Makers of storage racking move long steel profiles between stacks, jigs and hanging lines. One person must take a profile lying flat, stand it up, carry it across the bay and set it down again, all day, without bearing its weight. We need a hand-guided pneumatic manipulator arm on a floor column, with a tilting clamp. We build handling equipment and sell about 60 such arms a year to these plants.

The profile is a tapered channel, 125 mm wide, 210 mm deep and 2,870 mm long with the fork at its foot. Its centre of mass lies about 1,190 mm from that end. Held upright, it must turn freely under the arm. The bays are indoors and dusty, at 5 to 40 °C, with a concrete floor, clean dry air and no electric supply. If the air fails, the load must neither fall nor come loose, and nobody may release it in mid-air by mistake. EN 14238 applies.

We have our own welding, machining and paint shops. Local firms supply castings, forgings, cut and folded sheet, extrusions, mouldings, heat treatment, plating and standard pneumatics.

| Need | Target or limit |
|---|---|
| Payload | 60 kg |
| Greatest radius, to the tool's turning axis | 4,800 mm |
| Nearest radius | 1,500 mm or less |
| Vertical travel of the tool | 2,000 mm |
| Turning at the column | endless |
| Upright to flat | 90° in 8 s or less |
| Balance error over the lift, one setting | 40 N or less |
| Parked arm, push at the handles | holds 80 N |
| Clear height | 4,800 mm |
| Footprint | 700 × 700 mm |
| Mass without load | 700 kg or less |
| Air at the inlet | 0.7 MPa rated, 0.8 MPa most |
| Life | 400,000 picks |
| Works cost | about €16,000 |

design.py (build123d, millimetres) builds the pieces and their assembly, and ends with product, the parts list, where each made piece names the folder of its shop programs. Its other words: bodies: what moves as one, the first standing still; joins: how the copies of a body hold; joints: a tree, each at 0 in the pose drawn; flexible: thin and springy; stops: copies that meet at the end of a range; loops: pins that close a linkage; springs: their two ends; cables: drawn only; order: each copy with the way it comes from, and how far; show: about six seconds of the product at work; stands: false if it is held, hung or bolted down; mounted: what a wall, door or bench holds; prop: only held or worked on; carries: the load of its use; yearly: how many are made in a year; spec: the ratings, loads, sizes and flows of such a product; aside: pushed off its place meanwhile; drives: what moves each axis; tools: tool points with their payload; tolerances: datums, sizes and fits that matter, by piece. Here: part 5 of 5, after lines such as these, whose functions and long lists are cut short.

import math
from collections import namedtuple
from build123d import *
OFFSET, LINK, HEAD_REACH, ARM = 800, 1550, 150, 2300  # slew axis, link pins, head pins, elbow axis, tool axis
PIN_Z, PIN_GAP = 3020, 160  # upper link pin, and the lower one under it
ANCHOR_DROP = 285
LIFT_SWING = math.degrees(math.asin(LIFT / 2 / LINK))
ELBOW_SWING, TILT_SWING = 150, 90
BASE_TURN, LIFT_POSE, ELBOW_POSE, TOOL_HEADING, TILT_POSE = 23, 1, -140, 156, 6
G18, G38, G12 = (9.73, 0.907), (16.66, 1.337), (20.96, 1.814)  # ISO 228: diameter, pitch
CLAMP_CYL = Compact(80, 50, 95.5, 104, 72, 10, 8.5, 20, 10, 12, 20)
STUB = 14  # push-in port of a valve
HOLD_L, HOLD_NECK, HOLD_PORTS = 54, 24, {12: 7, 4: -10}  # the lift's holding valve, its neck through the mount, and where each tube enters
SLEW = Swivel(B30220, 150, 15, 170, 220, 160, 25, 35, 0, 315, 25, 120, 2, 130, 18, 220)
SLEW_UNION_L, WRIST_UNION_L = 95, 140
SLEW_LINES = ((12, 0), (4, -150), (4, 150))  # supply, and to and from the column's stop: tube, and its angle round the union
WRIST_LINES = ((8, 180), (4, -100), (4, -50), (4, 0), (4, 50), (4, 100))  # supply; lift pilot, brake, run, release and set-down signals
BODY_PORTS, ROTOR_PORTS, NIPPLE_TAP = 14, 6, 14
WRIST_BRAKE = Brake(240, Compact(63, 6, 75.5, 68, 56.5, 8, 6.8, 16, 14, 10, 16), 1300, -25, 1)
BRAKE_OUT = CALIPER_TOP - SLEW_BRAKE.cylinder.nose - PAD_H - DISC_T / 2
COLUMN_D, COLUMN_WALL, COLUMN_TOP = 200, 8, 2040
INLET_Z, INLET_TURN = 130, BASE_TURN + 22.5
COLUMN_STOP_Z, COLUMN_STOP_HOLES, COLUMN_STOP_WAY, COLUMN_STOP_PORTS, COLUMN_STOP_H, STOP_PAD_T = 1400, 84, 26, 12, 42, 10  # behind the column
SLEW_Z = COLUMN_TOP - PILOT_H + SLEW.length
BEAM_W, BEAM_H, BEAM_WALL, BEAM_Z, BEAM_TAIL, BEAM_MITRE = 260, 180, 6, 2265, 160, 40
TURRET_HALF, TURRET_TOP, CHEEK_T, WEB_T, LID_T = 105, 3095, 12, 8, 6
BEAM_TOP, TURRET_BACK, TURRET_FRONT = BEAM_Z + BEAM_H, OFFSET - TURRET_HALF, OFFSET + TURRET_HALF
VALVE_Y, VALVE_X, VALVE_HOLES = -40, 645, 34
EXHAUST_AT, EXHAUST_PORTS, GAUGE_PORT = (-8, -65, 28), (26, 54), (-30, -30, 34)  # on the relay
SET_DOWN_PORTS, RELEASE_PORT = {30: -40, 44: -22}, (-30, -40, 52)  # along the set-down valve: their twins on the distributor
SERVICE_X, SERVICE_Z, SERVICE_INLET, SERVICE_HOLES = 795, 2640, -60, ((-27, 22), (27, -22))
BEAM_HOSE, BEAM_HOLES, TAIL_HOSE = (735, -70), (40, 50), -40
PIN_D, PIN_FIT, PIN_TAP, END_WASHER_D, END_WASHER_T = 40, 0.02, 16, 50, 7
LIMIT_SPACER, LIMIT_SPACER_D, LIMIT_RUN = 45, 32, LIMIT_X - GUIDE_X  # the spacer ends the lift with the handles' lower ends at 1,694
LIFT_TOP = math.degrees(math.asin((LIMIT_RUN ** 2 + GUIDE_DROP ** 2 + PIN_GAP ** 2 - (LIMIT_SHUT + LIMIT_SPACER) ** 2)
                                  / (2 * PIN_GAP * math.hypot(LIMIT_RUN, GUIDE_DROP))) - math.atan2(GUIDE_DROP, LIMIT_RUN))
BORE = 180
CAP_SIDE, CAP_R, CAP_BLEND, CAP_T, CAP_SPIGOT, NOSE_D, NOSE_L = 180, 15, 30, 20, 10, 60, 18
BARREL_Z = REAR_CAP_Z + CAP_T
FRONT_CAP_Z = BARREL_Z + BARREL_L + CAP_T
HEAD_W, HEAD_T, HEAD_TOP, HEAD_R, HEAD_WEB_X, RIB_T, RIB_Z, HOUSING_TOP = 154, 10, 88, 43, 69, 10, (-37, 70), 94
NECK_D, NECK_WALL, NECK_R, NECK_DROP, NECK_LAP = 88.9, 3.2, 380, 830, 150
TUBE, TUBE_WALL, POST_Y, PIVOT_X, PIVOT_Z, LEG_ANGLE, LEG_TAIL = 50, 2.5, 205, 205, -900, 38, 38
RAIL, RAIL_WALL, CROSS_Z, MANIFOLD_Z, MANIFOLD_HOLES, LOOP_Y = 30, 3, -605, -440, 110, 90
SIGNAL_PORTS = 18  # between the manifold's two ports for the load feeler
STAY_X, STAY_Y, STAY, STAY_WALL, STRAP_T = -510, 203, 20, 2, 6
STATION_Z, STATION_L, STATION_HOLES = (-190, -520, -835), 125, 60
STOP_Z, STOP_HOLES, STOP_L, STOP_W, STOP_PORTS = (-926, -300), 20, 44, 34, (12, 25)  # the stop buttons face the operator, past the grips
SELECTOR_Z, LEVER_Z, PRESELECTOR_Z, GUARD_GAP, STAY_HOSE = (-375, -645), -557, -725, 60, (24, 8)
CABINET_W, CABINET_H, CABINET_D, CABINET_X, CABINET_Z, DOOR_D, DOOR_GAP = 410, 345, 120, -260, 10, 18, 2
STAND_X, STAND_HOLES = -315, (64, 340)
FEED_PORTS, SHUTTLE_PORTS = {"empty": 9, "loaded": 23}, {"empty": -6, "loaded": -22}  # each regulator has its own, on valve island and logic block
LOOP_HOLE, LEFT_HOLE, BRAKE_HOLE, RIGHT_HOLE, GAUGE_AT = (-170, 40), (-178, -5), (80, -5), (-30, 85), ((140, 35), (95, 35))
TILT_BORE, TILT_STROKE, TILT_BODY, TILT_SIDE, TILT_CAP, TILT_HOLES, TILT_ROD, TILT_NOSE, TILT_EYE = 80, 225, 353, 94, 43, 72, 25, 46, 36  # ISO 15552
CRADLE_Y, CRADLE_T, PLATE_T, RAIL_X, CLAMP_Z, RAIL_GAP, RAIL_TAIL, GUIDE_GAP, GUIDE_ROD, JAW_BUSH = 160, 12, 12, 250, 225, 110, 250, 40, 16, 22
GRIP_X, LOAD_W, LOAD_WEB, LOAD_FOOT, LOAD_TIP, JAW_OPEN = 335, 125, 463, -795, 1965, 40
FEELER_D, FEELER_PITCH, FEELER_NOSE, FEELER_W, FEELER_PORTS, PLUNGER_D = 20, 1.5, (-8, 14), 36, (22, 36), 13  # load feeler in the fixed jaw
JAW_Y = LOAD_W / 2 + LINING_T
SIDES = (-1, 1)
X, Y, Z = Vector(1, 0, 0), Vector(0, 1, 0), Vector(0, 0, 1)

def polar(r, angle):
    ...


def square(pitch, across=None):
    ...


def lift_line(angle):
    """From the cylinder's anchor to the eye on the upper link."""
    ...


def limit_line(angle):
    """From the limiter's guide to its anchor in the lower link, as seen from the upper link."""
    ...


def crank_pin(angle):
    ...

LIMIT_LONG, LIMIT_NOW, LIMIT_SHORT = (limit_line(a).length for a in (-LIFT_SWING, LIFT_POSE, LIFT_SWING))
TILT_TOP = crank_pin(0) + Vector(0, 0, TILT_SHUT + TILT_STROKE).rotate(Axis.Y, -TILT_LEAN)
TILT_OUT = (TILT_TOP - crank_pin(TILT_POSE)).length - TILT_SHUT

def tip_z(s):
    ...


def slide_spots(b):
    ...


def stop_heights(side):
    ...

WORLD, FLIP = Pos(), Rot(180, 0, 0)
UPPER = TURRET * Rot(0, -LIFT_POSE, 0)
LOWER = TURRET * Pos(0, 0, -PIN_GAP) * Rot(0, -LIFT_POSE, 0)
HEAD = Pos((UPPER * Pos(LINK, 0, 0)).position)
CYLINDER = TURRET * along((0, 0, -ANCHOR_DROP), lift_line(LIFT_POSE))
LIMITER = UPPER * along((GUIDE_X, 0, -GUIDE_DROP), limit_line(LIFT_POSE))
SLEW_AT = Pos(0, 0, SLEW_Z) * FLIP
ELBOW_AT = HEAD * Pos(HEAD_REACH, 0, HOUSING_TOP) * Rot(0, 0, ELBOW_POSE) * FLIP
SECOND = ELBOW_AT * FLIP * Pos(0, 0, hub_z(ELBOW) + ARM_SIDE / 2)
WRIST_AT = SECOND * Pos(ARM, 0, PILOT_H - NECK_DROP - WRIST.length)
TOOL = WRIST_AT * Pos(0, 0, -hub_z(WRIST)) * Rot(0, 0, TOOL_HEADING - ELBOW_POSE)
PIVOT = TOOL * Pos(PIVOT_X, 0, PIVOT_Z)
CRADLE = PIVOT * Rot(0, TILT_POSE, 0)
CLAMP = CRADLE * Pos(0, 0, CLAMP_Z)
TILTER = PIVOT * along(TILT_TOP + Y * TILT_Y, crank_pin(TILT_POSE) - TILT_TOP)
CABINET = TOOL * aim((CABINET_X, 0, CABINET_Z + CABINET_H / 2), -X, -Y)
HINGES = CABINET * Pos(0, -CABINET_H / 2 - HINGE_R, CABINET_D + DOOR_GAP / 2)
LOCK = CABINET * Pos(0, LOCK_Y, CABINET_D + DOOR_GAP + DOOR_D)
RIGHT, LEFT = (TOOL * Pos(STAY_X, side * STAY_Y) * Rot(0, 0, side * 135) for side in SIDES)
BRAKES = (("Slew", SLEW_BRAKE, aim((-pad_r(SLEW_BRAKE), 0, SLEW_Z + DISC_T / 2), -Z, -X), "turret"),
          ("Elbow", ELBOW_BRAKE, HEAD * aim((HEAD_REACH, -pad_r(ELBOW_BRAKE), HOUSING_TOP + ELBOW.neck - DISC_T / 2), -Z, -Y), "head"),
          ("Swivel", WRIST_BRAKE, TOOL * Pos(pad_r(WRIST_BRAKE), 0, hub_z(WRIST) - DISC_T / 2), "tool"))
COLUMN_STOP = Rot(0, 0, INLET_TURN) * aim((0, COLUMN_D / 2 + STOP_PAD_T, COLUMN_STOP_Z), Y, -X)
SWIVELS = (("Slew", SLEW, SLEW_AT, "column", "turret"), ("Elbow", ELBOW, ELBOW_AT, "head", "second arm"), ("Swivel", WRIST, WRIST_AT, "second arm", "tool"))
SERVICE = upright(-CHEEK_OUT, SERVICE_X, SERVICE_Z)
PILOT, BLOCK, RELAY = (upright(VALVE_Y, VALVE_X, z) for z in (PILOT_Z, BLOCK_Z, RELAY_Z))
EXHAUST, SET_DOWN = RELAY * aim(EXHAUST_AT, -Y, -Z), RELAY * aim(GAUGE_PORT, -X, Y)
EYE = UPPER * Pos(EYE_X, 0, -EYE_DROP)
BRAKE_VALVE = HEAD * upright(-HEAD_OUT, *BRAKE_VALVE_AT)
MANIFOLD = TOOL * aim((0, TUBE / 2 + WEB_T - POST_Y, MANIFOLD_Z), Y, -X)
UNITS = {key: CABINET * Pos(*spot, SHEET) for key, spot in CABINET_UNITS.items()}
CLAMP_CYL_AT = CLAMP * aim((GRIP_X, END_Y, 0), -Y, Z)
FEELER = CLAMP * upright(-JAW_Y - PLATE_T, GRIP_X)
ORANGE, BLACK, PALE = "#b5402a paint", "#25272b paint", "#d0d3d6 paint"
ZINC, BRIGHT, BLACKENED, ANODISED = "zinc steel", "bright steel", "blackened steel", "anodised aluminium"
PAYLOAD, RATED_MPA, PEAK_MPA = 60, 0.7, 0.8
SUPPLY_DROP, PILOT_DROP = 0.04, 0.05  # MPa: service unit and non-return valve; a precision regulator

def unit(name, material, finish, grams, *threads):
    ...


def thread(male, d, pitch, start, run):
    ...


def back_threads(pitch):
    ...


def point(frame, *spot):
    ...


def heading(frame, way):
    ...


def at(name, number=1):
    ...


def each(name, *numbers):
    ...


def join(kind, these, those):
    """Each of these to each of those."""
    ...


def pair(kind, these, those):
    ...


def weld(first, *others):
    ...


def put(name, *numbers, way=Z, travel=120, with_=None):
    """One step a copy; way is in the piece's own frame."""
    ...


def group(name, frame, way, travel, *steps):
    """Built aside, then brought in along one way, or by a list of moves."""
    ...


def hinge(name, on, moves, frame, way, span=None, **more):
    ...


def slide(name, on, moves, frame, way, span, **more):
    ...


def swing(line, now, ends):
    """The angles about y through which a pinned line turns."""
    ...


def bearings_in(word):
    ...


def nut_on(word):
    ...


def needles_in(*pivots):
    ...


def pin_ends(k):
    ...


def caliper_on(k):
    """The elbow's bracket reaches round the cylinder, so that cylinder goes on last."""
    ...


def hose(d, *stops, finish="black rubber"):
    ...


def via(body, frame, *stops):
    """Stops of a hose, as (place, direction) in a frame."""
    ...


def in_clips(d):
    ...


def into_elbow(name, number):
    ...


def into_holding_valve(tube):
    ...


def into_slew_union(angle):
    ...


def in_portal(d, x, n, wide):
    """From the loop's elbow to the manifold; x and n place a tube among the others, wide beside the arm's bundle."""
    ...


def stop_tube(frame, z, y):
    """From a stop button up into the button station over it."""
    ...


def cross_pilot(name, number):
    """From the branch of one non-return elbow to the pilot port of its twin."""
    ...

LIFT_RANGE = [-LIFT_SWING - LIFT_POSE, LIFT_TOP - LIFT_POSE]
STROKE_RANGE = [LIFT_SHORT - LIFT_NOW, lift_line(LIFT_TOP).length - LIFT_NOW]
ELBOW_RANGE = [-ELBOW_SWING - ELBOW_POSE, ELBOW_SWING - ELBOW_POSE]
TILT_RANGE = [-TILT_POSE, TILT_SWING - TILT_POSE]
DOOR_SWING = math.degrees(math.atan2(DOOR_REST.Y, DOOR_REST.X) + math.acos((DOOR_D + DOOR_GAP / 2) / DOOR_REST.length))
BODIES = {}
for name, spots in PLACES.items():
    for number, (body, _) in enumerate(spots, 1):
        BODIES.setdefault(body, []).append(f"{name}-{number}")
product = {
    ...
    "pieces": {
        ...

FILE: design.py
        "Feeler plunger": unit("pneumatic 3/2 roller plunger valve, normally shut, neck M20 x 1.5, 4 mm tubes", "stainless steel", "stainless steel", 25),
        "Brake valve": unit("quick-exhaust valve G1/4, 10 bar", "aluminium", PALE, 180),
        "Valve island": unit("manifold of four air-piloted valves G1/8 (dump, tilt, clamp, brake), 10 bar", "aluminium", ANODISED, 950, *back_threads(VALVE_HOLES)),
        "Logic block": unit("air logic base with two-hand, timer, threshold, AND and shuttle elements", "plastic", "dark grey plastic", 450, *back_threads(VALVE_HOLES)),
        "Gauge": unit("flat back-entry pressure gauge 40, 0 to 10 bar, G1/8", "steel", "black paint", 55, thread(True, *G18, (0, 0, 0), -Z * 12)),
        "Gauge nut": unit("hex lock nut G1/8, 14 across flats, 3.5 high", "brass", "nickel", 3, thread(False, *G18, (0, 0, 0), Z * 3.5)),
        "Tool manifold": unit("six-way bulkhead block, four 8 mm and two 4 mm tubes", "aluminium", ANODISED, 260),
        "Angle connector": unit("snap-in conduit elbow for 24 mm sleeve", "PA6", "black plastic", 30),
        "Button station": unit("pneumatic station with two guarded 3/2 push-button valves", "aluminium", PALE, 330, *back_threads(STATION_HOLES)),
        "Selector": unit("pneumatic 3/2 selector valve in a case", "aluminium", PALE, 140, *back_threads(VALVE_HOLES)),
        "Stop button": unit("pneumatic emergency stop: 3/2 valve with a latching 40 mm mushroom button", "aluminium", "#c0281e plastic", 150, *back_threads(STOP_HOLES)),
        "Stop station": unit("pneumatic emergency stop in a wall case: 3/2 valve with a latching 40 mm mushroom button", "aluminium", "#c0281e plastic", 280),
        "Lever valve": unit("pneumatic 5/3 hand lever valve", "aluminium", "black plastic", 260, *back_threads(VALVE_HOLES)),
        "Preselector": unit("load preselector: air regulator with a detented drum knob", "aluminium", ANODISED, 520, *back_threads(VALVE_HOLES)),
        "Loop grommet": unit("push-in rubber grommet for a 30 mm hole, 30 x 24, 1.5 mm panel", "rubber", "black rubber", 4) | {"flexible": True},
        "Beam grommet": unit("push-in rubber grommet for a 20 mm hole, 20 x 10, 6 mm panel", "rubber", "black rubber", 3) | {"flexible": True},
        "Turret grommet": unit("push-in rubber grommet for a 50 mm hole, 50 x 42, 6 mm panel", "rubber", "black rubber", 9) | {"flexible": True},
        "Hose clip": unit("self-adhesive twin hose clip, 16 and 10 mm", "PA6", "black plastic", 4),
        "Grommet": unit("push-in rubber grommet for a 20 mm hole, 20 x 14, 1.5 mm panel", "rubber", "black rubber", 2) | {"flexible": True},
        "Cabinet hinge leaf": unit("steel torque hinge 60 x 45, one leaf to weld on, set by its nut to 2.5 N m", "steel", ORANGE, 65),
        "Door hinge leaf": unit("steel torque hinge 60 x 45, one leaf to weld on, set by its nut to 2.5 N m", "steel", ORANGE, 24),
        "Lock housing": unit("quarter-turn cam lock M22", "zinc", "black paint", 45, thread(True, 22, 1, (0, 0, 0), -Z * 24)),
        "Lock insert": unit("quarter-turn cam lock M22", "zinc", "black paint", 30, thread(False, 6, 1, -Z * 28, Z * 12)),
        "Lock cam": unit("flat cam 35 for a quarter-turn lock", "steel", ZINC, 18),
        "Lock nut": unit("hex lock nut M22x1, 26 across flats, 2.5 high", "brass", "nickel", 5, thread(False, 22, 1, (0, 0, 0), Z * 2.5)),
        "Bar plug": unit("tube end plug 80 x 30 x 3", "LDPE", "black plastic", 11),
        "Leg plug": unit("tube end plug 50 x 50 x 4", "LDPE", "black plastic", 11),
        "Tube plug": unit("tube end plug 50 x 50 x 2.5", "LDPE", "black plastic", 11),
        "Rail plug": unit("tube end plug 30 x 30 x 3", "LDPE", "black plastic", 4),
        "Clamp rail plug": unit("tube end plug 30 x 30 x 4", "LDPE", "black plastic", 4),
        "Bar clamp": unit("tube clamp half DIN 3015-2, heavy series, 25 mm", "aluminium", "aluminium", 100),
        "Clamp cover": unit("cover plate DIN 3015-2, 70 x 30 x 8", "steel", ZINC, 120),
        "Grip": unit("foam grip tube 25 x 4", "foam", "black rubber", 60),
        "Stay insert": unit("ribbed tube insert M8 for square tube 20 x 2", "steel", ZINC, 25, thread(False, 8, 1.25, (0, 0, 0), Z * 18)),
        "Bar insert": unit("knurled tube insert M8 for round tube 25 x 3", "steel", ZINC, 33, thread(False, 8, 1.25, (0, 0, 0), Z * 18)),
        "Rack arm": unit("cantilever rack arm, 2.9 m", "steel", "#3c3c3c paint", 58000) | {"prop": True},
    },
    "bodies": BODIES,
    "stands": False,
    "mounted": ["Base plate-1", *each("Floor anchor")],
    "joins": [
        # MAG welds; the keeper and the door's hinge leaves are TIG welded
        # The slew spindle has a 12 mm fillet outside (47 MPa), the tool's an 8 mm one (18 MPa), and each a second inside its hub
        # Screws in tapped holes get thread locker, and pipe threads sealant; neither is listed as a join
        *weld("Column", "Base plate", "Gusset", "Column flange", "Stop pad"), *weld("Base plate", "Gusset"),
        *weld("Slew hub", "Slew spindle", "Slew bracket"), *weld("Offset beam", "Slew hub", "Beam tail", "Beam nose", "Near cheek", "Far cheek", "Turret back"),
        *weld("Turret back", "Near cheek", "Far cheek", "Valve plate"),
        *pair("weld", each("Adjuster block"), 2 * ["Near cheek-1"] + 2 * ["Far cheek-1"]),
        *weld("Upper link", "Link cap", "Link lug"), *join("weld", ["Long sleeve-1", "Short sleeve-1"], ["Upper link-1"]),
        *join("weld", ["Long sleeve-2", "Short sleeve-2"], each("Lower bar")), *join("weld", each("Cylinder stem"), ["Long sleeve-3", "Cylinder mount-1"]),
        *weld("Head rib", "Elbow housing", "Head web", "Head plate"), *weld("Head web", "Head plate"), ["Elbow bracket-1", "Head plate-1", "weld"],
        *weld("Stop bridge", "Head plate", "Stop post"), *weld("Second arm", "Elbow hub", "Arm bulkhead", "Arm cap", "Arm collar"), *weld("Gooseneck", "Arm collar", "Tool flange", "Weld nut"),
        ["Arm bulkhead-2", "Gooseneck-1", "weld"], *weld("Elbow hub", "Arm cap"),
        *weld("Swivel hub", "Swivel spindle", "Swivel bracket"), *weld("Top beam", "Swivel hub", "Left post", "Right post", "Boom"),
        *pair("weld", each("Leg"), ["Right post-1", "Left post-1"]), *pair("weld", each("Pivot boss"), each("Leg")), *weld("Cross bar", "Left post", "Right post"),
        *weld("Boom", "Boom plate", "Cabinet stand"), *weld("Cabinet stand", "Stand plate"), *weld("Tilt bracket", "Left post", "Tilt ear"), *weld("Right post", "Manifold pad"),
        *weld("Handle bar", "Handle key", "Handle tab"), *pair("weld", each("Handle tab"), ["Right stay-1", "Left stay-1"]), *weld("Left stay", "Lever guard"),
        *weld("Cabinet", "Lock keeper"), *weld("Cabinet door", "Door hinge leaf"),
        *weld("Cradle tube", "Cradle plate", "Crank plate"), *weld("Clamp rail", "Cradle plate", "Crank plate", "Fixed jaw", "Clamp end plate"), *weld("Crank plate", "Crank boss"),
        *pair("weld", each("Jaw lead"), each("Fixed jaw", 1, 1) + each("Moving jaw", 1, 1)),
        *[fit for word, *_ in SWIVELS for fit in join("press", each(f"{word} bearing cup") + each(f"{word} seal"), each(f"{word} housing"))],
        *[fit for name in ("Needle cup", "Pivot seal") for fit in pair("press", each(name), each("Long sleeve", 1, 1, 2, 2, 3, 3) + each("Short sleeve", 1, 1, 2, 2))],
        *join("press", each("Limiter bush"), ["Limiter guide-1"]), *join("press", each("Lift buffer"), ["Limiter rod-1"]),
        *join("press", ["Rod bush-1", "Rod wiper-1"], ["Front cap-1"]), *pair("press", each("Tilt bush"), ["Cradle plate-1", "Crank plate-1"]),
        *join("press", each("Jaw bush"), ["Moving jaw-1"]), *pair("glue", each("Jaw lining"), each("Fixed jaw", 1, 1) + each("Moving jaw", 1, 1)),
        *pair("press", each("Bar plug"), each("Lower bar", 1, 2, 1, 2)), *pair("press", each("Leg plug"), each("Leg")), ["Tube plug-1", "Boom-1", "press"],
        *pair("press", each("Rail plug"), each("Cross bar", 1, 1)), *pair("press", each("Clamp rail plug"), each("Clamp rail")), ["Angle connector-1", "Top beam-1", "snap"],
        *join("press", each("Grip") + each("Bar insert"), ["Handle bar-1"]), *pair("press", each("Stay insert"), ["Right stay-1", "Left stay-1"]),
        *join("clamp", each("Bar clamp"), ["Handle bar-1"]), *join("press", each("Clinch nut"), ["Cabinet-1"]), *join("glue", each("Hose clip"), ["Lower bar-1"]),
        *join("snap", each("Grommet") + each("Loop grommet"), ["Cabinet-1"]), *pair("snap", each("Limiter circlip"), ["Limiter guide-1", "Limiter anchor-1"]),
    ],
    "joints": [
        hinge("slew", "column", "turret", SLEW_AT, -Z, holds_by=["Brake pad-2", "Slew disc-1"]),
        hinge("lift", "turret", "upper link", UPPER, -Y, LIFT_RANGE),
        hinge("lower link", "turret", "lower link", LOWER, -Y, LIFT_RANGE),
        hinge("head", "upper link", "head", HEAD, Y, LIFT_RANGE),
        hinge("cylinder anchor", "turret", "lift barrel", CYLINDER, Y, swing(lift_line, LIFT_POSE, (-LIFT_SWING, LIFT_TOP))),
        slide("lift stroke", "lift barrel", "lift rod", CYLINDER * Pos(0, 0, FRONT_CAP_Z), Z, STROKE_RANGE),
        hinge("limiter guide", "upper link", "limiter guide", LIMITER, Y, swing(limit_line, LIFT_POSE, (-LIFT_SWING, LIFT_TOP))),
        slide("limiter", "limiter guide", "limiter rod", LIMITER, Z, [LIMIT_SHORT + LIMIT_SPACER - LIMIT_NOW, LIMIT_LONG - LIMIT_NOW]),
        hinge("elbow", "head", "second arm", ELBOW_AT, -Z, ELBOW_RANGE, holds_by=["Brake pad-4", "Elbow disc-1"]),
        hinge("swivel", "second arm", "tool", WRIST_AT, Z, holds_by=["Brake pad-6", "Swivel disc-1"]),
        hinge("tilt", "tool", "cradle", PIVOT, Y, TILT_RANGE),
        hinge("tilt anchor", "tool", "tilt barrel", TILTER, Y, swing(lambda a: TILT_TOP - crank_pin(a), TILT_POSE, (0, TILT_SWING))),
        slide("tilt stroke", "tilt barrel", "tilt rod", TILTER * Pos(0, 0, TILT_EYE + TILT_BODY), Z, [-TILT_OUT, TILT_STROKE - TILT_OUT]),
        slide("clamp", "cradle", "jaw", CLAMP_CYL_AT, -Z, [0, JAW_OPEN]),
        # Released, the slew's and the elbow's caliper ride on their discs by their weight, and the tool's sinks onto its bracket
        *[slide(f"{word.lower()} caliper", body, f"{word.lower()} caliper", frame * Pos(slide_spots(b)[0]), -Z, [0, min(b.gap, BRAKE_OUT)],
                after={f"{word.lower()} brake": BRAKE_OUT}, holds_by=["Brake pad-5", "Swivel disc-1"] if b is WRIST_BRAKE else "load") for word, b, frame, body in BRAKES],
        *[slide(f"{word.lower()} brake", f"{word.lower()} caliper", f"{word.lower()} brake", frame, Z, [0, BRAKE_OUT]) for word, _, frame, _ in BRAKES],
        hinge("door", "tool", "door", HINGES, X, [0, DOOR_SWING], after={"lock": 90}, holds_by=["Cabinet hinge leaf-1", "Door hinge leaf-1"]),
        hinge("lock", "door", "lock", LOCK, Z, [0, 90], holds_by=["Lock housing-1", "Lock insert-1"]),
    ],
    "loops": [{"between": bodies, "at": point(frame), "axis": heading(frame, Y)} for bodies, frame in (
        (["lower link", "head"], LOWER * Pos(LINK, 0, 0)), (["lift rod", "upper link"], EYE),
        (["limiter rod", "lower link"], at("Limiter anchor")), (["tilt rod", "cradle"], at("Rod end")))],
    "stops": [{"joint": joint, "at": end, "between": [a, b]} for joint, end, a, b in (
        *[("lift stroke", end, f"Lift buffer-{k}", f"Limiter bush-{k}") for end, k in zip(STROKE_RANGE, (2, 1))],
        *[("elbow", end, "Second arm-1", buffer) for end, buffer in zip(ELBOW_RANGE, each("Elbow buffer"))],
        *[("tilt", end, "Tilt piston-1", "Tilt cylinder-1") for end in TILT_RANGE],
        ("clamp", 0, "Jaw lining-3", "Rack arm-1"), ("clamp", JAW_OPEN, "Clamp piston-1", "Clamp cylinder-1"),
        *[(f"{word.lower()} brake", 0, f"Brake pad-{2 * k}", f"{word} disc-1") for k, (word, *_) in enumerate(BRAKES, 1)],
        *[(f"{word.lower()} brake", BRAKE_OUT, f"{word} brake piston-1", f"{word} brake cylinder-1") for word, *_ in BRAKES],
        *[(f"{word.lower()} caliper", 0, f"Brake pad-{2 * k - 1}", f"{word} disc-1") for k, (word, *_) in enumerate(BRAKES, 1)],
        *[(f"{word.lower()} caliper", b.gap, f"{word} caliper-1", f"{word} bracket-1") for word, b, *_ in BRAKES[::2]], ("elbow caliper", BRAKE_OUT, "Brake pad-4", "Elbow disc-1"),
        ("door", DOOR_SWING, "Cabinet door-1", "Clamp cover-1"))],
    # The rubber bellows is no spring: it folds and stretches between its cuffs, and carries nothing
    "springs": [{"copy": "Bellows-1", "from": ["lift barrel", point(at("Bellows"))], "to": ["lift rod", point(at("Rod nut"), 0, 0, -6)]}],
    # Slew, elbow and swivel have no drive: they are pushed by hand, and air brakes hold them
    # Piston area x the pressure that reaches it, for the tilt x its shortest lever in metres; seals take up to 5% of it
    "drives": [{"joint": joint, "by": by, "rated": round(math.pi / 4 * bore ** 2 * (RATED_MPA - drop) * lever), "peak": round(math.pi / 4 * bore ** 2 * (PEAK_MPA - drop) * lever), "speed": speed}
               for joint, by, bore, drop, lever, speed in (
        ("lift stroke", ["Barrel-1", "Piston-1"], BORE, SUPPLY_DROP + PILOT_DROP, 1, 80),
        ("tilt", ["Tilt cylinder-1", "Tilt piston-1"], TILT_BORE, SUPPLY_DROP, TILT_STROKE / 2000, 30),
        ("clamp", ["Clamp cylinder-1", "Clamp piston-1"], CLAMP_CYL.bore, SUPPLY_DROP, 1, 50))] + [
        {"joint": f"{word.lower()} brake", "by": [f"{word} brake cylinder-1", f"{word} brake piston-1"], "rated": b.newtons, "peak": b.newtons, "speed": 50} for word, b, *_ in BRAKES],
    "carries": [{"on": ["Fixed jaw-1"], "newtons": 10 * PAYLOAD}],
    "tools": [{"on": "Fixed jaw-1", "at": point(CLAMP, GRIP_X, -LOAD_W / 2, 0), "payload_kg": PAYLOAD}],
    # There are no electrics. The one supply is air, about 800 l/min at most, in 12 mm tube. The 60 kg rating needs 0.7 MPa at the inlet, and 0.8 is the most.
    # Of 0.7 the tank gets 0.66 and the pilot up to 0.61; the rated load balances at 0.53 and rises at 0.56, the empty tool balances at 0.40.
    #   supply: inlet cock > column > slew union > beam > service unit > tank (non-return) > distributor
    #   lift: distributor > relay valve > holding valve in the rear cap; the turret's regulator limits the relay's pilot pressure
    #   exhaust: relay valve > exhaust valve > a throttle of 900 l/min, or on the release signal one of 180; only a burst lift hose reaches the fuse's 1,200
    #   bundle (8 mm supply; 4 mm pilot, brake, run, release and set-down signals): distributor > elbow spindle > second arm > tool union > valve island
    #   balance: valve island > empty and loaded regulators, side by side > logic block's shuttle > pilot line
    #   load: valve island > tool manifold > load feeler > logic block, which lets the loaded pressure through only with both feeler and grip pressure
    #   release: two hands held on the buttons first set the empty pressure. Shut jaws at the empty pressure give the release signal, also if the feeler fails.
    #     A hanging load keeps the cylinder's pressure up, sinks at 0.1 m/s and stays gripped. Once it rests, the pressure falls under 0.42 in 2 s,
    #     and the set-down valve, which is fed from the holding valve's pilot, lets the jaws open
    #   commands: button stations, selectors and lever > logic block > valve island
    #   tilt, clamp: valve island > tool manifold > a non-return valve in each port, piloted from the line to the other port
    #     the tilt's rod side gets 0.2 MPa, which with the overrunning load just meets the cap's 0.66; throttles of 90 l/min lay the load flat in 6 s, at 30 deg/s at most
    #   brakes: selector > valve island > tool brake, and by the brake signal the distributor > slew and elbow brakes; without air their springs apply them
    #   run signal: the shuttle's pressure > logic block's threshold (the tool's supply over 0.59) > three stop buttons in series > island's dump valve,
    #     and through a timer that comes on in 2 s, when grip and balance stand again, and off at once > pilot watch
    #   holding valve's pilot: tank > supply watch (over 0.59) > slew union > stop station > distributor's dump valve and pilot watch > holding valve
    #     the pilot watch needs the run signal, and the relay's pilot within 0.015 of it (70 N at the tool): so the lift is shut in while it still carries its load
    #   any stop shuts the holding valve and dumps the island, so that tilt and grip lock and all brakes close
    #   when the supply fails, the tank has 7 l over the supply watch's setting: laying flat takes 3, lowering none, letting go 2
    "cables": [
        # The coil lets the supply tube out of the inlet's hole, to be plugged into the cock; its upper end is plugged through the hand hole
        hose(12, via("column", Rot(0, 0, INLET_TURN), ((COLUMN_D / 2 - 12 - STUB, 0, INLET_Z), -X), ((0, 0, INLET_Z + 85), Z),
                     *[((*polar(60, 90 * k), 450 + 60 * k), (*polar(1, 90 * k + 90), 0.64)) for k in range(9)],
                     ((0, 0, 1200), Z)), into_slew_union(SLEW_LINES[0][1])),
        # The stop station's tubes hang in a bight, and are plugged in before it is screwed on
        *[hose(4, via("column", COLUMN_STOP, ((side * COLUMN_STOP_PORTS / 2, 0, -STUB), -Z), ((18 + 6 * side, -50, -45), -Y), ((24 + 6 * side, -90, -80), -Z), ((24 + 6 * side, -50, -115), Y)),
               into_slew_union(angle)) for side, (_, angle) in zip(SIDES, SLEW_LINES[1:])],
        *[hose(d, via("turret", at("Slew union rotor"), ((*polar(ROTOR_PORTS, angle), -16), -Z), ((*polar(ROTOR_PORTS, angle), -70), -Z))) for d, angle in SLEW_LINES[1:]],
        hose(10, via("turret", at("Slew union rotor"), ((0.5 - ROTOR_PORTS, 0, -70), -Z)),
             via("turret", WORLD, ((-ROTOR_PORTS, 0, BEAM_Z + 10), Z), ((90, 0, BEAM_Z + 106), X), ((660, -58, BEAM_Z + 106), X), ((728, -58, BEAM_TOP - 10), Z),
                 ((716, -52, 2600), Z), ((714, -48, 2760), Z), ((724, -62, 2855), Z)), via("turret", BLOCK, ((30 + STUB, -42, 28), -X))),
        hose(12, via("turret", WORLD, ((ROTOR_PORTS, 0, SLEW_Z - tip_z(SLEW) + 16), Z), ((ROTOR_PORTS, 0, BEAM_Z + 10), Z), ((90, 0, BEAM_Z + 90), X), ((665, -62, BEAM_Z + 90), X),
                     ((745, -62, BEAM_TOP - 10), Z), ((735, -62, SERVICE_Z - 66), Z)), via("turret", SERVICE, ((SERVICE_INLET, 0, -STUB), Z))),
        hose(12, via("turret", SERVICE, ((62, -9 - STUB, 40), -Y), ((62, -85, 40), -Y), ((-12, -158, 40), -X), ((-160, 30, 30), (-0.25, 1, 0))),
             via("turret", WORLD, ((606, -150, 2900), Z), ((610, -100, 3150), (0, 0.3, 1))), via("turret", at("Tank head"), ((20 + STUB, -12, 25), -X))),
        hose(12, via("turret", at("Tank head"), ((20 + STUB, 12, 25), X)), via("turret", WORLD, ((590, -45, 3262), (1, -0.4, 0)), ((665, -124, 3160), -Z)), via("turret", BLOCK, ((0, 19 + STUB, 84), -Y))),
        *[hose(6, via("turret", BLOCK, ((x, 55 + STUB, 28), Y)), via("turret", PILOT, ((x, -25 - STUB, 28), Y))) for x in (-12, 12)],
        *[hose(d, via("turret", BLOCK, ((x, -55 - STUB, 28), -Y)), via("turret", RELAY, ((x, 65 + STUB, 28), -Y))) for d, x in ((12, -13), (6, 14))],
        *[hose(4, via("turret", BLOCK, ((-30 - STUB, y, GAUGE_PORT[2]), -X), ((-30 - z, y + STUB - z, GAUGE_PORT[2]), -Y)),
               via("turret", SET_DOWN, ((10 + STUB, 0, z), -X))) for z, y in SET_DOWN_PORTS.items()],
        hose(4, via("turret", BLOCK * Pos(RELEASE_PORT), ((-STUB, 0, 0), -X), ((-32, -18, 0), -Y), ((-32, -200, 0), -Y)), via("turret", EXHAUST, ((0, -18 - STUB, EXHAUST_PORTS[1]), Y))),
        # Both tubes of the holding valve hang in a bight, which the cylinder's swing takes up
        hose(12, via("turret", RELAY, ((30 + STUB, -48, 30), X)), via("turret", WORLD, ((783, -60, 2650), X)), into_holding_valve(12)),
        hose(4, via("turret", BLOCK, ((30 + STUB, -24, 26), X)), via("turret", WORLD, ((733, -70, 2872), -Z), ((728, -74, 2750), -Z), ((790, -80, 2662), X)), into_holding_valve(4)),
        hose(6, via("turret", BLOCK, ((30 + STUB, -40, 46), X)),
             via("turret", WORLD, ((720, -86, 2868), -Z), ((716, -86, 2600), -Z), ((724, -78, BEAM_TOP), -Z), ((670, -78, BEAM_TOP - 55), -X), ((-BEAM_TAIL + 20, TAIL_HOSE, BEAM_Z + BEAM_H / 2), -X),
                 ((-BEAM_TAIL - 15, TAIL_HOSE, BEAM_Z + BEAM_H / 2), -X), ((-235, -75, 2280), -Z), ((-235, -72, 2205), -Z)), into_elbow("Brake fitting", 1)),
        hose(16, via("turret", BLOCK, ((30 + STUB, 4, 28), X)),
             via("lower link", LOWER, ((60, -70, 70), (1, 0, -0.2))), in_clips(16), via("lower link", LOWER, ((1440, 0, 45), X)),
             via("head", HEAD, ((0, 0, -112), X), ((98, 0, -160), X), ((HEAD_REACH, 0, -106), Z)),
             via("second arm", SECOND, ((0, 0, -60), Z), ((60, 0, 0), X), ((ARM - NECK_R, 0, 0), X),
                 ((ARM - NECK_R + polar(NECK_R, 45)[0], 0, polar(NECK_R, 45)[1] - NECK_R), (1, 0, -1)), ((ARM, 0, -NECK_R), -Z)), via("second arm", at("Swivel union body"), ((0, 0, WRIST_UNION_L + 90), -Z))),
        *[hose(d, via("second arm", at("Swivel union body"), ((*polar(7.5 - d / 2, angle), WRIST_UNION_L + 90), -Z), ((*polar(BODY_PORTS, angle), WRIST_UNION_L + STUB), -Z))) for d, angle in WRIST_LINES],
        *[hose(d, via("tool", at("Swivel union rotor"), ((*polar(ROTOR_PORTS, angle), -16), -Z), ((*polar(7.5 - d / 2, angle), -70), -Z))) for d, angle in WRIST_LINES],
        hose(10, via("turret", BLOCK, ((30 + STUB, -8, 50), X)),
             via("lower link", LOWER, ((60, -86, 64), (1, 0, -0.2))), in_clips(10), via("lower link", LOWER, ((1380, -100, 10), (1, 0, -0.7))),
             via("head", HEAD, ((-50, -107, -195), X), ((60, -105, -70), (0.2, 0, 1)), ((79, -100, 8), Z)), via("head", BRAKE_VALVE, ((33 + STUB, -14, 13), -X))),
        hose(6, via("head", BRAKE_VALVE, ((0, 10, 24 + STUB), Z)), via("head", HEAD, ((12, -155, 42), (0.6, 0, -1)), ((60, -150, 12), X)), into_elbow("Brake fitting", 2)),
        hose(16, via("tool", at("Swivel union rotor"), ((0, 0, -70), -Z)),
             via("tool", TOOL, ((0, 0, -32), -Z), ((-54, 0, -86), -X), ((STAND_X + 54, 0, -86), -X), ((STAND_X, 0, -32), Z), ((STAND_X, 0, CABINET_Z + 10), Z)),
             via("tool", UNITS["valves"], ((-60 - STUB, -10, 16), X))),
        hose(13, via("tool", UNITS["valves"], ((0, 35 + STUB, 14), Y)), via("tool", UNITS["logic"], ((-5, -35 - STUB, 14), Y))),
        *[hose(6, via("tool", UNITS["valves"], ((-60 - STUB, y, 16), -X)), via("tool", UNITS[key], ((12, -25 - STUB, 28), Y))) for key, y in FEED_PORTS.items()],
        *[hose(6, via("tool", UNITS[key], ((-12, -25 - STUB, 28), -Y), ((-12, -62, 52), Z), ((-12, -39, 76), Y)),
               via("tool", UNITS["logic"], ((-118, y, 76), X), ((-92, y, 44), -Z), ((-55 - STUB, y, 14), X))) for key, y in SHUTTLE_PORTS.items()],
        hose(4, via("tool", at("Gauge", 2), ((0, 0, -12), -Z)), via("tool", UNITS["empty"], ((-27, 10, 40), X))),
        hose(4, via("tool", at("Gauge", 1), ((0, 0, -12), -Z)), via("tool", UNITS["loaded"], ((-80, 142, 40), X), ((-42, 104, 40), -Y), ((-42, 25, 40), -Y), ((-27, 10, 40), X))),
        hose(20, via("tool", CABINET, ((*LOOP_HOLE, 40), Z), ((-150, -25, 112), (0.4, -1, 0)), ((-60, -95, 116), X), ((35, -95, 122), X)), via("tool", UNITS["valves"], ((-42, -25, 64), -Z))),
        hose(23, via("tool", CABINET, ((*LOOP_HOLE, 40), -Z), ((*LOOP_HOLE, -10), -Z)), via("tool", TOOL, ((-110, 235, 190), (1, 0.4, -0.6)), ((-20, 230, 70), (0.3, -0.5, -1)), ((0, LOOP_Y + 36, 18), -Y))),
        # Inside the portal the six tubes of tilt, clamp and load feeler run bare, three on each side of the arm's bundle
        *[in_portal(8, x, n, 3.3 * x) for x, n in square(8.4)], *[in_portal(4, side * SIGNAL_PORTS / 2, 0, side * 18.5) for side in SIDES],
        # The feeler's tubes pass under the cradle's tube, so that tilting slackens them
        *[hose(4, via("tool", MANIFOLD, ((side * SIGNAL_PORTS / 2, 0, 24 + STUB), Z)),
               via("tool", TOOL * Pos(0, -JAW_Y - PLATE_T - z, 0), ((34, 0, MANIFOLD_Z - 6), (1, 0, -0.4)), ((85, 0, MANIFOLD_Z - 80), (0.2, 0, -1)), ((PIVOT_X - 44, 0, PIVOT_Z - 10), (0.2, 0, -1))),
               via("cradle", CRADLE, ((34, -JAW_Y - PLATE_T - z, -30), (0.9, 0, 1))), via("cradle", FEELER, ((RAIL_X - GRIP_X, 0, z), X), ((-FEELER_W / 2 - STUB, 0, z), X)))
          for side, z in zip(SIDES, reversed(FEELER_PORTS))],
        hose(8, via("tool", MANIFOLD, ((0, 39, 24 + STUB), Z)), via("tool", TOOL, ((-30, 15, -385), (0, 1, 0.8))), into_elbow("Tilt throttle", 1)),
        hose(8, via("tool", MANIFOLD, ((0, 19, 24 + STUB), Z)), via("tool", TOOL, ((5, -20, -490), (0, 1, -1)), ((-5, 26, -595), -Z)), into_elbow("Tilt throttle", 2)),
        *[cross_pilot(name, k) for name in ("Tilt throttle", "Clamp fitting") for k in (1, 2)],
        # The clamp's hoses run down the leg and pass under the tilt axis, so that tilting slackens them
        *[hose(8, via("tool", MANIFOLD, ((0, -19 - 20 * k, 24 + STUB), Z)),
               via("tool", TOOL, ((-45, 20, -570 - 10 * k), Y), ((-45, 205, -570 - 10 * k), Y), ((0, y, -610), (0.6, 0, -1))),
               via("tool", PIVOT, ((-130, y, 150), (0.6, 0, -1)), ((-36, y, -18), (0.5, 0, -1))),
               via("cradle", CRADLE, ((38, y, -12), (0.3, 0, 1)), ((120, y, 165), (0.8, 0, 1)), ((RAIL_X - 20, 232 - 55 * k, CLAMP_Z + 94 - 8 * k), (1, -0.2 - 0.6 * k, -0.2))),
               into_elbow("Clamp fitting", k + 1), finish=finish) for k, (y, finish) in enumerate(((260, "black rubber"), (251, "#b5402a plastic")))],
        hose(6, via("tool", UNITS["valves"], ((-42, 25, 64), Z), ((-48, 45, 85), (-0.3, 1, 0))),
             via("tool", CABINET, ((*BRAKE_HOLE, 65), -Z), ((*BRAKE_HOLE, -10), -Z)), via("tool", TOOL, ((-40, -85, 165), X), ((55, -65, 160), (1, 0.3, -0.2))), into_elbow("Brake fitting", 3)),
        hose(13, via("tool", UNITS["logic"], ((-55, 22, 14), -X)), via("tool", CABINET, ((10, 112, 80), -X), ((-130, 10, 92), (-1, -0.4, 0)), ((*LEFT_HOLE, 40), -Z), ((*LEFT_HOLE, -6), -Z)),
             via("tool", TOOL, ((-204, 226, 160), (0, 1, -0.4)), ((-260, 272, 120), (-1, 0, -0.45)), ((-470, 240, 15), (-1, -0.2, -0.6))), via("tool", LEFT, ((41, 0, -70), -Z), ((41, 0, STATION_Z[0] + STATION_L / 2), -Z))),
        hose(13, via("tool", UNITS["logic"], ((0, -31, 45), -Y)), via("tool", CABINET, ((CABINET_W / 2 - 12, *RIGHT_HOLE), X), ((CABINET_W / 2 + 6, *RIGHT_HOLE), X)),
             via("tool", TOOL, ((-420, -285, 110), (-1, -0.1, -0.6)), ((-525, -275, 10), (-0.3, 0.3, -1))), via("tool", RIGHT, ((41, 0, -70), -Z), ((41, 0, STATION_Z[0] + STATION_L / 2), -Z))),
        *[hose(13, via("tool", frame, ((*STAY_HOSE, top), -Z), ((*STAY_HOSE, low), -Z))) for frame, top, low in (
            (RIGHT, STATION_Z[0] - STATION_L / 2, STATION_Z[1] + STATION_L / 2), (RIGHT, STATION_Z[1] - STATION_L / 2, PRESELECTOR_Z + 30), (RIGHT, PRESELECTOR_Z - 30, STATION_Z[2] + STATION_L / 2),
            (LEFT, STATION_Z[0] - STATION_L / 2, SELECTOR_Z[0] + 28), (LEFT, SELECTOR_Z[0] - 28, LEVER_Z + 24), (LEFT, LEVER_Z - 24, SELECTOR_Z[1] + 28),
            (LEFT, SELECTOR_Z[1] - 28, STATION_Z[2] + STATION_L / 2))],
        *[stop_tube(frame, z, side * (STAY / 2 + out)) for side, frame in zip(SIDES, (RIGHT, LEFT)) for z in stop_heights(side) for out in STOP_PORTS],
    ],

    # Each weldment is machined and painted before bought parts go on, and the hoses are drawn in as the joints close; neither has a step
    "order": [step for some in (
        group("column", WORLD, Z, 100, put("Base plate"), put("Column"), put("Gusset", way=(1, 1, 0)), put("Column flange"), put("Stop pad"), put("Inlet valve")),
        put("Floor anchor"),
        group("turret", WORLD, Z, 200, put("Offset beam"), group("slew spindle", WORLD, -Z, 100, put("Slew hub"), put("Slew spindle"), put("Slew bracket", way=X)),
              put("Beam tail", way=-Z), put("Beam nose"), put("Turret back", way=Y), put("Near cheek"), put("Far cheek", way=-Z),
              put("Valve plate", way=-X), put("Adjuster block", way=Y),
              group("slew housing", WORLD, -Z, 300, put("Slew housing"), bearings_in("Slew"), put("Slew disc"), put("Slew disc screw")),
              nut_on("Slew"), put("Slew union rotor", with_="Slew union body")),
        put("Flange screw"), put("Slew union screw"), put("Stop station"), put("Stop station screw"), put("Column cover", way=-Z), put("Column cover screw"), put("Grease nipple", 1),
        caliper_on(1), put("Beam grommet", travel=20), put("Turret grommet", travel=20),
        put("Drift strip", 1), put("Drift strip", 2, way=-Z), put("Strip washer"), put("Strip screw"),
        put("Anchor plate", 1), put("Anchor plate", 2, way=-Z), put("Anchor plate screw"),
        put("Regulator", 1), put("Distributor"), put("Supply watch"), put("Pilot watch"), put("Watch screw"),
        group("relay", RELAY, Z, 150, put("Relay valve"), put("Exhaust valve"), put("Exhaust throttle"), put("Set-down valve")), put("Valve screw", travel=40),
        group("tank", WORLD, -X, 200, put("Air tank"), put("Tank head"), put("Drain cock")), put("Tank screw"),
        group("lower link", LOWER, X, 300, put("Long sleeve", 2), put("Lower bar", 1, way=Y), put("Short sleeve", 2, way=-Z), put("Lower bar", 2, way=Y), put("Bar plug"), put("Hose clip"), needles_in(2, 5)),
        put("Side shim", 3, 4, way=X, travel=140), put("Thrust washer", 3, 4, way=X, travel=140), put("Turret pin", 2, travel=350), put("End shim", 3, 4),
        group("upper link", UPPER, Z, 400, put("Upper link"), put("Long sleeve", 1, travel=250), put("Short sleeve", 1, travel=200),
              put("Link cap"), put("Link lug", way=-Y), needles_in(1, 4), put("Limiter guide", way=-Z), put("Limiter circlip", 1, travel=6),
              put("Limiter bush", travel=80), group("limiter", LIMITER, Z, 360, put("Limiter rod"), put("Lift buffer", 1, travel=150), put("Limiter spacer"), put("Stop nut", 1)),
              put("Lift buffer", 2, travel=75), put("Stop nut", 2, travel=45), put("Thin nut", travel=30)),
        put("Side shim", 1, way=Y), put("Side shim", 2, way=-Y), put("Thrust washer", 1, way=Y), put("Thrust washer", 2, way=-Y), put("Turret pin", 1, travel=350), put("End shim", 1, 2),
        put("Pin keeper", 1, way=-Z), pin_ends(1), pin_ends(2),
        *[group(f"adjuster {k}", at("Adjuster screw", k), Z, 60, put("Adjuster screw", k), put("Adjuster nut", k, way=-Z)) for k in range(1, 5)],
        # The limiter's rod is drawn back while its anchor goes in, and is then screwed into it
        [step | {"aside": {copy: list(-50 * Vector(heading(LIMITER, Z))) for copy in each("Limiter rod") + each("Lift buffer") + each("Limiter spacer") + each("Stop nut") + each("Thin nut")}} for step in put("Limiter anchor", way=-Z, travel=160)],
        put("Limiter circlip", 2, travel=6),
        group("head", HEAD, X, 200, put("Elbow housing"), put("Head rib", 1, way=-Z), put("Head rib", 2), put("Head web", way=-Z), put("Head plate", 1), put("Head plate", 2, way=-Z),
              put("Elbow bracket", way=X), put("Stop bridge"), put("Stop post"), bearings_in("Elbow"), put("Grease nipple", 2)),
        put("Side shim", 7, 8, way=-X, travel=80), put("Thrust washer", 7, 8, way=-X, travel=80), put("Side shim", 9, way=-Y), put("Side shim", 10, way=Y),
        put("Thrust washer", 9, way=-Y), put("Thrust washer", 10, way=Y), put("Head pin", travel=220), put("End shim", 7, 8, 9, 10), put("Pin keeper", 2, way=-Z), pin_ends(4), pin_ends(5),
        group("lift cylinder", CYLINDER, (1, 0, 1), 400, put("Barrel"),
              group("piston", CYLINDER, -Z, 800, put("Piston rod"), put("Rod O-ring", way=-Z), put("Piston", way=-Z), put("Piston nut"), put("Piston seal", way=-Z), put("Guide band")),
              group("front cap", CYLINDER, Z, 450, put("Front cap"), put("Rod bush"), put("Rod wiper"), put("Cap O-ring", 2), put("Vent silencer")),
              group("rear cap", CYLINDER, -Z, 100, put("Rear cap"), put("Cap O-ring", 1)),
              group("cylinder mount", CYLINDER, -Z, 100, put("Cylinder mount"), put("Cylinder stem", way=-Y), put("Long sleeve", 3, travel=200), needles_in(3)),
              put("Holding valve", travel=30), put("Tie rod", travel=550), put("Tie washer", travel=30), put("Tie nut", travel=30), put("Bellows", travel=380), put("Rod nut"), put("Lift rod end", with_="Lift rod end ball")),
        put("Side shim", 5, way=-Y), put("Side shim", 6, way=Y), put("Thrust washer", 5, way=-Y), put("Thrust washer", 6, way=Y), put("Anchor pin", travel=350), put("End shim", 5, 6), pin_ends(3),
        put("Eye shim", way=X), put("Eye pin"), pin_ends(6), put("Service unit"), put("Service unit screw"),
        group("elbow spindle", SECOND, Z, 300, put("Elbow spindle"), put("Elbow disc", way=-Z, travel=260), put("Elbow disc screw")), nut_on("Elbow"),
        group("second arm", SECOND, Z, 100, put("Second arm"), put("Elbow hub"),
              put("Arm bulkhead", 1, way=-Z), put("Arm cap"),
              group("gooseneck", SECOND, X, 200, put("Gooseneck"), put("Arm collar", way=-Z, travel=200), put("Arm bulkhead", 2, way=-Z), put("Tool flange", way=-Z), put("Weld nut"))),
        put("Spindle screw"), put("Elbow buffer", travel=15), put("Elbow cover", way=-Z, travel=220), put("Cover screw"), put("Brake valve"), put("Brake valve screw"), caliper_on(2),
        group("portal", TOOL, -Z, 200, put("Top beam"), group("swivel spindle", TOOL, Z, 100, put("Swivel hub"), put("Swivel spindle"), put("Swivel bracket", way=X)),
              put("Left post", way=-Z), put("Right post", way=-Z), put("Leg", way=-Z), put("Pivot boss"), put("Cross bar", way=-X),
              group("tilt hanger", TOOL, -Y, 100, put("Tilt bracket"), put("Tilt ear", way=-Y)),
              put("Boom", way=-Z), put("Boom plate"), put("Cabinet stand"), put("Stand plate"), put("Leg plug"), put("Tube plug"), put("Rail plug"), put("Angle connector"),
              put("Manifold pad"), put("Tool manifold"), put("Manifold screw"),
              group("swivel housing", TOOL, Z, 400, put("Swivel housing"), bearings_in("Swivel"), put("Swivel disc"), put("Swivel disc screw")),
              nut_on("Swivel"), put("Swivel union rotor", with_="Swivel union body")),
        put("Tool flange screw", travel=40), put("Swivel union screw"), put("Grease nipple", 3), caliper_on(3),
        group("tilt cylinder", TOOL, X, 300, put("Tilt cylinder", with_="Tilt piston"), put("Swivel flange", way=-Z), put("Swivel flange screw"), put("Tilt reducer"), put("Tilt throttle"),
              put("Tilt rod nut"), put("Rod end", with_="Rod end ball")),
        put("Clevis pin"), put("Clevis clip", way=-X, travel=60),
        group("cradle", CRADLE, (1, 0, -1), 300, put("Cradle tube"), put("Cradle plate"), put("Crank plate", way=-Z), put("Clamp rail", way=X), put("Fixed jaw", way=X), put("Clamp end plate", way=-Z),
              put("Jaw lead", 1, 2, way=-Z, travel=40), put("Crank boss"), put("Tilt bush"), put("Clamp rail plug"), put("Jaw lining", 1, 2, travel=40),
              group("load feeler", FEELER, Z, 40, put("Load feeler", with_="Feeler plunger"), put("Feeler nut", way=-Z)),
              group("moving jaw", CLAMP, X, 250, put("Moving jaw"), put("Jaw lead", 3, 4, way=-Z), put("Jaw bush"), put("Clamp cylinder", way=-Z, with_="Clamp piston"), put("Jaw screw"), put("Jaw lining", 3, 4), put("Clamp fitting")),
              put("Guide rod", way=-Z, travel=360), put("Guide washer", travel=20), put("Guide screw", travel=30), put("Clamp cylinder screw")),
        put("Cradle shim", 1, 2, way=-X, travel=60), put("Tilt shaft", travel=500), put("Cradle shim", 3, 4), pin_ends(7), put("Crank screw"),
        put("Bar clamp", 1, 2, way=-Z),
        group("handle", TOOL, -X, 200, put("Handle bar"), put("Handle key", way=X), put("Handle tab", way=X), put("Left stay", way=-Z), put("Right stay", way=-Z), put("Lever guard", way=Y),
              put("Grip", way=-Z, travel=860), put("Stay insert", way=-Z), put("Bar insert", way=-Z), put("Handle strap", way=-Z), put("Strap screw"),
              put("Button station", way=Y), put("Selector", way=Y), put("Stop button"), put("Lever valve", way=-Y), put("Preselector", way=Y), put("Control screw", travel=40)),
        put("Bar clamp", 3, 4), put("Clamp cover"), put("Bar clamp screw"),
        group("cabinet", TOOL, Z, 100, put("Cabinet"), put("Lock keeper"), put("Clinch nut", travel=20)),
        put("Cabinet screw", 1, 2, 3, 4, travel=20), put("Regulator", 2, 3), put("Logic block"), put("Valve island"), put("Cabinet screw", *range(5, 13), travel=20),
        put("Gauge"), put("Gauge nut", travel=20), put("Loop grommet", travel=20), put("Grommet", travel=20),
        group("door", CABINET, [(0, -14, 0), (0, 0, 100)], None, put("Cabinet door"), put("Cabinet hinge leaf", way=-Y, with_="Door hinge leaf"),
              put("Lock housing", with_="Lock insert"), put("Lock nut", travel=40), put("Lock cam", way=-Z, travel=20), put("Cam screw", travel=20)),
        put("Hinge screw", travel=20),
        put("Rack arm", way=X, travel=600),
    ) for step in some],
    "show": [
        {"move": {f"{word.lower()} brake": BRAKE_OUT for word, *_ in BRAKES} | {"swivel caliper": WRIST_BRAKE.gap}, "seconds": 0.3},
        {"move": {"lift stroke": 95, "elbow": 70, "swivel": 40, "slew": 15}, "seconds": 1.6},
        {"move": {"lift stroke": -80, "elbow": 150, "swivel": 120, "slew": -35, "tilt": TILT_RANGE[1]}, "seconds": 2.8},
        {"move": {"clamp": 25}, "seconds": 0.5},
        {"move": {"clamp": 0}, "seconds": 0.5},
        {"move": {"lift stroke": 0, "elbow": 0, "swivel": 0, "slew": 0, "tilt": 0}, "seconds": 2.8},
        {"move": {f"{word.lower()} brake": 0 for word, *_ in BRAKES} | {"swivel caliper": 0}, "seconds": 0.3},
    ],
    # The link pins' bores are honed in line through each welded fork
    "tolerances": {name: {"general": "ISO 2768-mK", "datums": [[0, -PIN_GAP / 4, 0], [PIN_D / 2, 0, thick / 2]],
                          "features": [{"at": [0, -drop, thick / 2], "size": "H7"} for drop in (0, second)]}
                   for name, thick, second in (("Head plate", HEAD_T, PIN_GAP), ("Near cheek", CHEEK_T, ANCHOR_DROP), ("Far cheek", CHEEK_T, ANCHOR_DROP))},
    "spec": {
        "grams": 545000,
        "loads": [{"in": "Barrel-1", "bar": 10 * PEAK_MPA}],
        "flows": [{"of": "air", "bar": 10 * RATED_MPA, "in": point(at("Holding valve"), HOLD_PORTS[12], 0, HOLD_L + 8), "out": point(CYLINDER, 0, 0, BARREL_Z + CAP_SPIGOT + 10), "bore": 8}],
    },
}
